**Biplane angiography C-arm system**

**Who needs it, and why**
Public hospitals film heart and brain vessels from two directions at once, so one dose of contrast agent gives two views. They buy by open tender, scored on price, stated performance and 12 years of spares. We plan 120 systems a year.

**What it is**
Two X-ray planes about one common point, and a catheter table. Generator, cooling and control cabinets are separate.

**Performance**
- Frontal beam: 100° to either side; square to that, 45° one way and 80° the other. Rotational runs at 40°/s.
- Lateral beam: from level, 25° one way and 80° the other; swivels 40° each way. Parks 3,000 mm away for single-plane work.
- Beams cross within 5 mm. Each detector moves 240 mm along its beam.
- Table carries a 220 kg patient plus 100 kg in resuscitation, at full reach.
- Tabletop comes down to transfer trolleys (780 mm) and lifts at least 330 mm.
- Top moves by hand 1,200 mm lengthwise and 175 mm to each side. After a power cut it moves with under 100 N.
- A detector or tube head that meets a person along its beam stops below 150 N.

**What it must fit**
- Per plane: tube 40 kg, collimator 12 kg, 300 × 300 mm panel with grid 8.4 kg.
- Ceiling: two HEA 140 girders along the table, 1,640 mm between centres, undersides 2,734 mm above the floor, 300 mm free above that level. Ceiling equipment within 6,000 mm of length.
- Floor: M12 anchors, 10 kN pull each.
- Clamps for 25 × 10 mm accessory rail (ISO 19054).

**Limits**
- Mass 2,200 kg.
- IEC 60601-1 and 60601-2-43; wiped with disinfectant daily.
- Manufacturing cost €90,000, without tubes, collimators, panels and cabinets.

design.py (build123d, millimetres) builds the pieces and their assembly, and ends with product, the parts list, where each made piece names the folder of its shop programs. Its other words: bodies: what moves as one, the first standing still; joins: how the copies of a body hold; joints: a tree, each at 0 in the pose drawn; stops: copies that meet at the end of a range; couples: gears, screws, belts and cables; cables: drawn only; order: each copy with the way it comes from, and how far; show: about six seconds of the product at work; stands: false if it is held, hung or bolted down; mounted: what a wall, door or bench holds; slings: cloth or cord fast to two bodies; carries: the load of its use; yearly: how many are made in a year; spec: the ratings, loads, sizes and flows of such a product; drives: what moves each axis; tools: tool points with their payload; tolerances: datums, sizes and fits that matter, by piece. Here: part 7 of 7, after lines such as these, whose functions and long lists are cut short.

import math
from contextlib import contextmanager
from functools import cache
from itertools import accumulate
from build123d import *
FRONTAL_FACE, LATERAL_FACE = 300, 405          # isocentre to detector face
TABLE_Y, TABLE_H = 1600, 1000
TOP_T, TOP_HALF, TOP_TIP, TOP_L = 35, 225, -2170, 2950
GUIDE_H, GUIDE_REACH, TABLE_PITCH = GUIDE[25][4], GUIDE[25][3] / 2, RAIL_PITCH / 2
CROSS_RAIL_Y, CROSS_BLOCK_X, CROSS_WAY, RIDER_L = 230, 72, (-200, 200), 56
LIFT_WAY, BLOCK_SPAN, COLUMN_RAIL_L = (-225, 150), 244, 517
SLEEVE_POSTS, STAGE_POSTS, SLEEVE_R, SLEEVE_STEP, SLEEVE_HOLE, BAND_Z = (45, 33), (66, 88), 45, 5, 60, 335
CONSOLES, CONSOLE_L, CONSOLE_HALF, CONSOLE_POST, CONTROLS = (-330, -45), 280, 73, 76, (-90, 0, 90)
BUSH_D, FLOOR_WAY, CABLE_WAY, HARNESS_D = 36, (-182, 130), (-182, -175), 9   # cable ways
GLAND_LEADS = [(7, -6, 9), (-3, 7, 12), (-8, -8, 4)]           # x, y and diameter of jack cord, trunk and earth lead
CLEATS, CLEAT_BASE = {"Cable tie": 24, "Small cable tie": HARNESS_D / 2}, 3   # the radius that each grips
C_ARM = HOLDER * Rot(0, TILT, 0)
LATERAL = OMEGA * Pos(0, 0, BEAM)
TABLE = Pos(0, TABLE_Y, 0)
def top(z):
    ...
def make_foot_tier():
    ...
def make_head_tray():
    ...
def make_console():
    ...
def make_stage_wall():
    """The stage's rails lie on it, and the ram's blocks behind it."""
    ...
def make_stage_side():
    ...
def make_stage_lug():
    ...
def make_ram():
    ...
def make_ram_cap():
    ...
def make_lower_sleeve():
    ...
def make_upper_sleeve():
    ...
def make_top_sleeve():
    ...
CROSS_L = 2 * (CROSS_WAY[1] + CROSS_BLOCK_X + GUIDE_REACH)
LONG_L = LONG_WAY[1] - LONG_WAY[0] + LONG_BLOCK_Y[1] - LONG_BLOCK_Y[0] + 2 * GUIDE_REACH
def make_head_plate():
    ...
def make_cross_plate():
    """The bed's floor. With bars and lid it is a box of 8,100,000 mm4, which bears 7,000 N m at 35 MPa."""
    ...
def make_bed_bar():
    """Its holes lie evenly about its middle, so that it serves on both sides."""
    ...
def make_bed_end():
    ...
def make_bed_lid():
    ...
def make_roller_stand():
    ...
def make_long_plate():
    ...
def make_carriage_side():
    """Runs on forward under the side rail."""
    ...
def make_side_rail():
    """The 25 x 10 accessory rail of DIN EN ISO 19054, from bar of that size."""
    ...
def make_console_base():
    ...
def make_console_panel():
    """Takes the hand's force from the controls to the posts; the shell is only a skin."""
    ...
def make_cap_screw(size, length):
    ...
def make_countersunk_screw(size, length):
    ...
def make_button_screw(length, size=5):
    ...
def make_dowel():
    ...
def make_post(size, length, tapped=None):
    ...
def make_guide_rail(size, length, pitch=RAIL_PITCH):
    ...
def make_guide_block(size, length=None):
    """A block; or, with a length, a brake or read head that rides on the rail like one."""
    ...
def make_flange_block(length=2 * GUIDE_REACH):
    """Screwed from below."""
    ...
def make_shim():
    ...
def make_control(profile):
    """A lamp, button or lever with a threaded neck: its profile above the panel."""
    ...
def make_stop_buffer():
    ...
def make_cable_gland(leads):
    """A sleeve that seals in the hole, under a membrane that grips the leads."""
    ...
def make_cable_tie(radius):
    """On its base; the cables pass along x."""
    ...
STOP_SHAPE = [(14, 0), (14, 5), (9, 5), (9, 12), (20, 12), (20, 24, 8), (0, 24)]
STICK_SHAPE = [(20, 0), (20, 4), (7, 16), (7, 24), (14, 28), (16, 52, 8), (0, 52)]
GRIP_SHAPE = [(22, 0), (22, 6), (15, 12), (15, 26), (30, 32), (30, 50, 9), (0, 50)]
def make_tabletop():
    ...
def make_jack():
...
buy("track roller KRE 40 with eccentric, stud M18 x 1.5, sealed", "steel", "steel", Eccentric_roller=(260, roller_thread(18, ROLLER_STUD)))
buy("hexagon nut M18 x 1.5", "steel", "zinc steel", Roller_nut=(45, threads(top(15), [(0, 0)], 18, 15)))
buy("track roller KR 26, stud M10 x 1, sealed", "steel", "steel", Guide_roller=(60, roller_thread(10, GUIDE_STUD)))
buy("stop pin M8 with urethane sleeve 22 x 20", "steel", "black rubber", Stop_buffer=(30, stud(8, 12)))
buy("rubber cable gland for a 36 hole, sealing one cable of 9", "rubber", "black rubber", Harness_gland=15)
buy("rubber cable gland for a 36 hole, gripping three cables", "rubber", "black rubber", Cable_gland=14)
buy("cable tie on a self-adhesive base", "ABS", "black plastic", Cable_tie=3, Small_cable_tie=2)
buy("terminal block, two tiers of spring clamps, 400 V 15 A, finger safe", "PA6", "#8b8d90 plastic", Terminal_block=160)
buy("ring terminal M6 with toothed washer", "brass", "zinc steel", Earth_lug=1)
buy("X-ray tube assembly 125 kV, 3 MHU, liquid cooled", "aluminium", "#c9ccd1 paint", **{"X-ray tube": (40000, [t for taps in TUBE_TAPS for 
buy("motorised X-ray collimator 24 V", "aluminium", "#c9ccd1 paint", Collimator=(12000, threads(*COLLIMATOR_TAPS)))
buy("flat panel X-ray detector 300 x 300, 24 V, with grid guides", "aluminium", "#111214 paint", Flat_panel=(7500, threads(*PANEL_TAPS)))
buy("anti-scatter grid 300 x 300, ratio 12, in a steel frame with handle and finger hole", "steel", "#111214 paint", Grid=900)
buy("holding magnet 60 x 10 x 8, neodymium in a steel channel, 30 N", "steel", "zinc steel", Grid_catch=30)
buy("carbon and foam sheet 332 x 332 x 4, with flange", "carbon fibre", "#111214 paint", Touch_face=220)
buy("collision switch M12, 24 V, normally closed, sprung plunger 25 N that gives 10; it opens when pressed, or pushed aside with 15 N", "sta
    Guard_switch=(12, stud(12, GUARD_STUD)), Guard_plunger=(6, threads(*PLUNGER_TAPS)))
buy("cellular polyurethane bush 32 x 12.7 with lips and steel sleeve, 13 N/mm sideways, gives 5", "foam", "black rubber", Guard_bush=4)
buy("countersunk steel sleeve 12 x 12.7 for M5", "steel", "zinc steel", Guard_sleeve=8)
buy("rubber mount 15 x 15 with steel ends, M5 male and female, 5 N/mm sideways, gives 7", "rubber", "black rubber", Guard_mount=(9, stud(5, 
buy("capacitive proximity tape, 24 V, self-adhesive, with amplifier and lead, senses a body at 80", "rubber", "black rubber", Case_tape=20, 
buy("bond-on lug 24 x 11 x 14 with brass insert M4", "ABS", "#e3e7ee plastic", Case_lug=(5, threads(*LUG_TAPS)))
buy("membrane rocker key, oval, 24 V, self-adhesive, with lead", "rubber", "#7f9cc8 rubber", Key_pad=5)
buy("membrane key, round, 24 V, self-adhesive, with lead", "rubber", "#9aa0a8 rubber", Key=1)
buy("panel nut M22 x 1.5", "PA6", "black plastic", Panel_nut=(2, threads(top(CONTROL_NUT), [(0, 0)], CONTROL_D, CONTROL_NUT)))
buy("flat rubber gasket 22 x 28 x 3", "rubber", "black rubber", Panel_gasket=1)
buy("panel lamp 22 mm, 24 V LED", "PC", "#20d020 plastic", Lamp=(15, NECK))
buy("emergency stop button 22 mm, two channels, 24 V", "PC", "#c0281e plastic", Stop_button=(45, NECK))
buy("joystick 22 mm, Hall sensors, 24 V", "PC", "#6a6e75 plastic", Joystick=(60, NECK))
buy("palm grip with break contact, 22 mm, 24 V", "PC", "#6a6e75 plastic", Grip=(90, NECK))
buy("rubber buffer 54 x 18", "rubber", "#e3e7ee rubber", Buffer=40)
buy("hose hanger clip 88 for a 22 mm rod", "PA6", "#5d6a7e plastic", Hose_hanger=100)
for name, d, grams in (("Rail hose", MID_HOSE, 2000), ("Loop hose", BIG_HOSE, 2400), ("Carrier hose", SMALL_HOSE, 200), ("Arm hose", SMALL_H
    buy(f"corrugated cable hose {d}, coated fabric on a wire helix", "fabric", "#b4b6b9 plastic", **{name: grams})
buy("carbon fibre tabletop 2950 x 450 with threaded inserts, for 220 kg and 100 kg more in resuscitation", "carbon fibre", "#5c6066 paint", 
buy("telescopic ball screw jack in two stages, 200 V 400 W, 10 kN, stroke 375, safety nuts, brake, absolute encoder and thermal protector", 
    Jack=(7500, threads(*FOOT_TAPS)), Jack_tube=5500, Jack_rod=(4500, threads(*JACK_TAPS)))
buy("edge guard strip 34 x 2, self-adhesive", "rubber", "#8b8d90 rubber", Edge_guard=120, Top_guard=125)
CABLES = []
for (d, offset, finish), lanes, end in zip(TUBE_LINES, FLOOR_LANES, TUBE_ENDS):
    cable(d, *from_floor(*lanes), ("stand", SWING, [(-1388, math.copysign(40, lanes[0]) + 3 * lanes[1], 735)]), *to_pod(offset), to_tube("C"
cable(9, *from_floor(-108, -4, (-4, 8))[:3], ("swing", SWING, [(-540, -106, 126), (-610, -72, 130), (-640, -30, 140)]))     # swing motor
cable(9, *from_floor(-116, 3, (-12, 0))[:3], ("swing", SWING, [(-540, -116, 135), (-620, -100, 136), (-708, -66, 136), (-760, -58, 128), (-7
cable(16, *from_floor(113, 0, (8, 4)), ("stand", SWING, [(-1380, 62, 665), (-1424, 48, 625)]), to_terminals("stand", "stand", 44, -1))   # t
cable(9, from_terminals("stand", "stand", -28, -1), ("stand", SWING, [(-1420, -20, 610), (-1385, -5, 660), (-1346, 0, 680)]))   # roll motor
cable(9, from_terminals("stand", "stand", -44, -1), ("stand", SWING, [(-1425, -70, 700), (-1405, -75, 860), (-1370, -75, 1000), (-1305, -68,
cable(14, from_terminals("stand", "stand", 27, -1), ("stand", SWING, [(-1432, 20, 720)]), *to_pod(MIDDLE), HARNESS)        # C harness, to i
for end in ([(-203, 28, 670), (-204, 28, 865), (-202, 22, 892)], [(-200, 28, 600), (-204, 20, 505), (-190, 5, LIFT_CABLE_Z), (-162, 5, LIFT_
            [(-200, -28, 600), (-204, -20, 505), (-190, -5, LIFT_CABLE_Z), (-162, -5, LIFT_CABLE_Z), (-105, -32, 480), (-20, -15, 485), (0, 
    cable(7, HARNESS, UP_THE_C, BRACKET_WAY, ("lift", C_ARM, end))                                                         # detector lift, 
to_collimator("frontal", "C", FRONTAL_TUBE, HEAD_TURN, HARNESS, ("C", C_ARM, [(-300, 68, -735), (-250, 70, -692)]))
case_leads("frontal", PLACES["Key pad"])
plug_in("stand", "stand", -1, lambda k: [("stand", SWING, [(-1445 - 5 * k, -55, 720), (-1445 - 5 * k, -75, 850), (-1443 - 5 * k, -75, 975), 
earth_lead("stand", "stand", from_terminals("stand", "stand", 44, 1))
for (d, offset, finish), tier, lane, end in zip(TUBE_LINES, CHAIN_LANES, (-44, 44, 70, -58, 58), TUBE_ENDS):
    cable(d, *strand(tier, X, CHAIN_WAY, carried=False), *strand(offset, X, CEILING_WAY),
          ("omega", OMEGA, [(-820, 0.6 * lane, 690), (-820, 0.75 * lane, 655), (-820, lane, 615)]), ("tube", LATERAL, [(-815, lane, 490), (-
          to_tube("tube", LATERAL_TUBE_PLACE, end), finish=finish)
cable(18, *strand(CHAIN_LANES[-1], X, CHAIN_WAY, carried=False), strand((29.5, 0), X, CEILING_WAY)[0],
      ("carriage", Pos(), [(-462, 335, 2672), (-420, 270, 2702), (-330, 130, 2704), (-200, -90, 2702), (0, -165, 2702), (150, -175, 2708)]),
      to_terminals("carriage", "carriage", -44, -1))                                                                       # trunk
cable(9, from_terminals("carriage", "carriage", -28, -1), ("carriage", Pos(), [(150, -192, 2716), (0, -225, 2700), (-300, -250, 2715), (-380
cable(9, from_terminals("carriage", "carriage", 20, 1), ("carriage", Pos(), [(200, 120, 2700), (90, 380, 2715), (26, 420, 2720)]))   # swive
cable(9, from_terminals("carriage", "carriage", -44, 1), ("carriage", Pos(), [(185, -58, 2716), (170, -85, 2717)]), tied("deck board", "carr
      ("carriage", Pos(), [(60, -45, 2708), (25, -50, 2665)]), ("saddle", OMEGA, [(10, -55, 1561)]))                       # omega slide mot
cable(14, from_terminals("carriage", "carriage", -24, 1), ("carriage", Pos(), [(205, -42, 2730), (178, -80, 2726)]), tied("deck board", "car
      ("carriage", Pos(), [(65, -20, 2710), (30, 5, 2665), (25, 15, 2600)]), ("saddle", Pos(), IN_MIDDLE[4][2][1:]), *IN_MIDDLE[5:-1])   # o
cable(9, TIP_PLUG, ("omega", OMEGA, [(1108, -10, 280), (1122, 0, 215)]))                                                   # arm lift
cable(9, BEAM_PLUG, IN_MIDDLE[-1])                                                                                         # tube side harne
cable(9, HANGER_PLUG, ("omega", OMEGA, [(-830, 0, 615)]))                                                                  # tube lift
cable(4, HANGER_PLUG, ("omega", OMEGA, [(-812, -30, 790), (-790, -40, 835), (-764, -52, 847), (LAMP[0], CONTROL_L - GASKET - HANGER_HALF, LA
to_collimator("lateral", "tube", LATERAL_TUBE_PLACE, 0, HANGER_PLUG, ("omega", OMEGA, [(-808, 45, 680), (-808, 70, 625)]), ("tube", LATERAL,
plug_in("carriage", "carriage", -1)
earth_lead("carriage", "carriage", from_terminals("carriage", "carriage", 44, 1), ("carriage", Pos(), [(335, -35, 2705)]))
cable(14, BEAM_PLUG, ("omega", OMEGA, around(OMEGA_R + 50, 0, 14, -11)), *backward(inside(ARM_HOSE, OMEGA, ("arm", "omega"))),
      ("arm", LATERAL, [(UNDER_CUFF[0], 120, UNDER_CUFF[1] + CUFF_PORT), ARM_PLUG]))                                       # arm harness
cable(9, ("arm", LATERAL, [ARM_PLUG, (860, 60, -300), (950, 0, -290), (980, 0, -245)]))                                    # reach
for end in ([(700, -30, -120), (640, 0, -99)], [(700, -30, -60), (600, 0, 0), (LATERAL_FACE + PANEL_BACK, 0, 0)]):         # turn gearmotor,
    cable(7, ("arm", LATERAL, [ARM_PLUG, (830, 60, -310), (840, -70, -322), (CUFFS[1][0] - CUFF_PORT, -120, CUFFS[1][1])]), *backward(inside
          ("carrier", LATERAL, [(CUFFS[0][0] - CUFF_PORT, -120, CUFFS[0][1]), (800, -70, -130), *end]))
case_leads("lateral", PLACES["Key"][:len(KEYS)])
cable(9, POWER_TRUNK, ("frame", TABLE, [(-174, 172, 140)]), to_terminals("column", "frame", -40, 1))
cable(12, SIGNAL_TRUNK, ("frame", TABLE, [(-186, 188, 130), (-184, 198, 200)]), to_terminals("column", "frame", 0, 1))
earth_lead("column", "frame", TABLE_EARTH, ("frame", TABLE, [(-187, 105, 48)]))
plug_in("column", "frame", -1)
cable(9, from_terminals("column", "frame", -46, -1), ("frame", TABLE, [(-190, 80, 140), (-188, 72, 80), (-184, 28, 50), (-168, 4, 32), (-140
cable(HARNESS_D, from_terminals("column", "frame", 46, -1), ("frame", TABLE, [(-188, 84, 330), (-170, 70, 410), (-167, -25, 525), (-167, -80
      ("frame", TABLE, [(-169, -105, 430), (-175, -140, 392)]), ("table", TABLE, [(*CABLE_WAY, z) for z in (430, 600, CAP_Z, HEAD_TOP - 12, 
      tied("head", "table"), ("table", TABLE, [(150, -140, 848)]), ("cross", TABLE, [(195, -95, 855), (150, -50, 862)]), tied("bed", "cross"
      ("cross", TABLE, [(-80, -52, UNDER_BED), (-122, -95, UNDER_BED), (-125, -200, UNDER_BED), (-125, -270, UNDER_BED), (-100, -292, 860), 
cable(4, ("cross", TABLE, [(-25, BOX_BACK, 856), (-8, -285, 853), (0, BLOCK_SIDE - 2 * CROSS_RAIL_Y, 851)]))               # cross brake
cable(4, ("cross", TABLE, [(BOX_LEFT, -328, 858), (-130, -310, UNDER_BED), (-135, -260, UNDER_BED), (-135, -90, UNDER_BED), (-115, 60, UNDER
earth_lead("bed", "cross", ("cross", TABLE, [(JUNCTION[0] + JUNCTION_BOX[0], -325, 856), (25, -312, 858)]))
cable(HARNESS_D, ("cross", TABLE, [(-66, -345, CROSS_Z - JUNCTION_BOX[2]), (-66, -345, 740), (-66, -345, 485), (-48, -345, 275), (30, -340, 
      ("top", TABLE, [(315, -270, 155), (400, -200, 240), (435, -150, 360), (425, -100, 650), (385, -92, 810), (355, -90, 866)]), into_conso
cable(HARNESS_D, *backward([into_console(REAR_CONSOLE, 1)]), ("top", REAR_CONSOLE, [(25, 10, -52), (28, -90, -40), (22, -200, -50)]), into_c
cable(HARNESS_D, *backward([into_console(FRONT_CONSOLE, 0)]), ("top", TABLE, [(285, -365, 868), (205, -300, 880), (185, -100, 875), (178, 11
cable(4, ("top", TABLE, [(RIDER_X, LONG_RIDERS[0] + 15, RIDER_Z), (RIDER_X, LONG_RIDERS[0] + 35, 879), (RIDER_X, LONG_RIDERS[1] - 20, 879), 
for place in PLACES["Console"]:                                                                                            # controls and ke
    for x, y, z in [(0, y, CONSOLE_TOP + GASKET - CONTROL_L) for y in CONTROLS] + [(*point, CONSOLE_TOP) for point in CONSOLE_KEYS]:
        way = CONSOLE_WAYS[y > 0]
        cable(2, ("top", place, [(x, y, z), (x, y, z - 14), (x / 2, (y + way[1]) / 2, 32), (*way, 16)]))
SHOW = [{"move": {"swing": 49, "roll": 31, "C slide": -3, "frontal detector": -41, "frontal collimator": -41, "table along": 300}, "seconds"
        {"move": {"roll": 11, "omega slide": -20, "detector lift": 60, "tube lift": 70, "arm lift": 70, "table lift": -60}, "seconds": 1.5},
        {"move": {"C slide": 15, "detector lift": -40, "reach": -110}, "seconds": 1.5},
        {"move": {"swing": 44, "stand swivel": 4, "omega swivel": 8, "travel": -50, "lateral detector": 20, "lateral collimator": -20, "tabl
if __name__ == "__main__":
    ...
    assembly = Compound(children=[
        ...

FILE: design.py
        *copies("Cable gland", make_cable_gland(GLAND_LEADS)),  # Cable gland
        *copies("Small cable tie", make_cable_tie(CLEATS["Small cable tie"])),  # Small cable tie
        *copies("Post M5x20", make_post(5, 20)),  # Post M5x20
        *copies("Foot tier", make_foot_tier()),  # Foot tier
        *copies("Jack", make_jack()),  # Jack
        *copies("Jack tube", make_jack_tube()),  # Jack tube
        *copies("Jack rod", make_jack_rod()),  # Jack rod
        *copies("Stage wall", make_stage_wall()),  # Stage wall
        *copies("Stage side", make_stage_side()),  # Stage side
        *copies("Stage lug", make_stage_lug()),  # Stage lug
        *copies("Button screw M8x20", make_button_screw(20, 8)),  # Button screw M8x20
        *copies("Dowel", make_dowel()),  # Dowel
        *copies("Countersunk M8x35", make_countersunk_screw(8, 35)),  # Countersunk M8x35
        *copies("Post M5x66", make_post(5, 66)),  # Post M5x66
        *copies("Ram rail", make_guide_rail(25, COLUMN_RAIL_L, TABLE_PITCH)),  # Ram rail
        *copies("Cap screw M6x25", make_cap_screw(6, 25)),  # Cap screw M6x25
        *copies("Large block", make_guide_block(25)),  # Large block
        *copies("Shim", make_shim()),  # Shim
        *copies("Cap screw M8x16", make_cap_screw(8, 16)),  # Cap screw M8x16
        *copies("Ram", make_ram()),  # Ram
        *copies("Ram cap", make_ram_cap()),  # Ram cap
        *copies("Lower sleeve", make_lower_sleeve()),  # Lower sleeve
        *copies("Upper sleeve", make_upper_sleeve()),  # Upper sleeve
        *copies("Edge guard", make_edge_guard(SLEEVE_STEP)),  # Edge guard
        *copies("Top sleeve", make_top_sleeve()),  # Top sleeve
        *copies("Top guard", make_edge_guard(2 * SLEEVE_STEP)),  # Top guard
        *copies("Head plate", make_head_plate()),  # Head plate
        *copies("Harness gland", make_cable_gland([(0, 0, HARNESS_D)])),  # Harness gland
        *copies("Head tray", make_head_tray()),  # Head tray
        *copies("Countersunk M12x35", make_countersunk_screw(12, 35)),  # Countersunk M12x35
        *copies("Cross rail", make_guide_rail(25, CROSS_L, TABLE_PITCH)),  # Cross rail
        *copies("Cross plate", make_cross_plate()),  # Cross plate
        *copies("Bed bar", make_bed_bar()),  # Bed bar
        *copies("Bed end", make_bed_end()),  # Bed end
        *copies("Bed lid", make_bed_lid()),  # Bed lid
        *copies("Roller stand", make_roller_stand()),  # Roller stand
        *copies("Table rail", make_guide_rail(25, LONG_L, TABLE_PITCH)),  # Table rail
        *copies("Cross block", make_flange_block()),  # Cross block
        *copies("Cross brake", make_flange_block(RIDER_L)),  # Cross brake
        *copies("Cross read head", make_flange_block(RIDER_L)),  # Cross read head
        *copies("Junction box", make_junction_box()),  # Junction box
        *copies("Stop buffer", make_stop_buffer()),  # Stop buffer
        *copies("Long plate", make_long_plate()),  # Long plate
        *copies("Carriage side", make_carriage_side()),  # Carriage side
        *copies("Long block", make_guide_block(25)),  # Long block
        *copies("Long brake", make_guide_block(25, RIDER_L)),  # Long brake
        *copies("Long read head", make_guide_block(25, RIDER_L)),  # Long read head
        *copies("Side rail", make_side_rail()),  # Side rail
        *copies("Tabletop", make_tabletop()),  # Tabletop
        *copies("Console panel", make_console_panel()),  # Console panel
        *copies("Console post", make_pillar(CONSOLE_POST)),  # Console post
        *copies("Countersunk M5x12", make_countersunk_screw(5, 12)),  # Countersunk M5x12
        *copies("Console", make_console()),  # Console
        *copies("Joystick", make_control(STICK_SHAPE)),  # Joystick
        *copies("Console base", make_console_base()),  # Console base
        *copies("Rail clamp", make_rail_clamp()),  # Rail clamp
        *copies("Stop button", make_control(STOP_SHAPE)),  # Stop button
        *copies("Grip", make_control(GRIP_SHAPE)),  # Grip
    ])

product = {
    "name": "Biplane angiography system", "yearly": 120, "pieces": PIECES, "bodies": BODIES, "joins": JOINS, "joints": JOINTS, "stops": STOPS, "couples": COUPLES,
    "drives": DRIVES, "slings": SLINGS, "cables": CABLES, "order": ORDER[0], "show": SHOW, "stands": False,
    "mounted": MOUNTED,   # on the floor and under the ceiling girders, by M12 anchors and bolts that belong to the building
    "tools": [{"on": FRONTAL_PANEL, "at": xyz(C_ARM * top(FRONTAL_FACE)), "payload_kg": 1},   # a filter or test phantom laid on the face
              {"on": LATERAL_PANEL, "at": xyz(LATERAL * Pos(LATERAL_FACE, 0, 0)), "payload_kg": 1},
              {"on": COUCH, "at": xyz(TABLE * Pos(0, TOP_TIP + 670, TABLE_H)), "payload_kg": 320}],   # a patient of 220, and 100 in resuscitation
    "tolerances": {"together": [["Upright", "Column side"], ["Stage wall", "Stage side"]]},   # their dowel holes are reamed through both once the column runs
    "carries": [{"on": [COUCH], "newtons": 3140}],
    "spec": {"grams": 1850000, "volts": 200}}
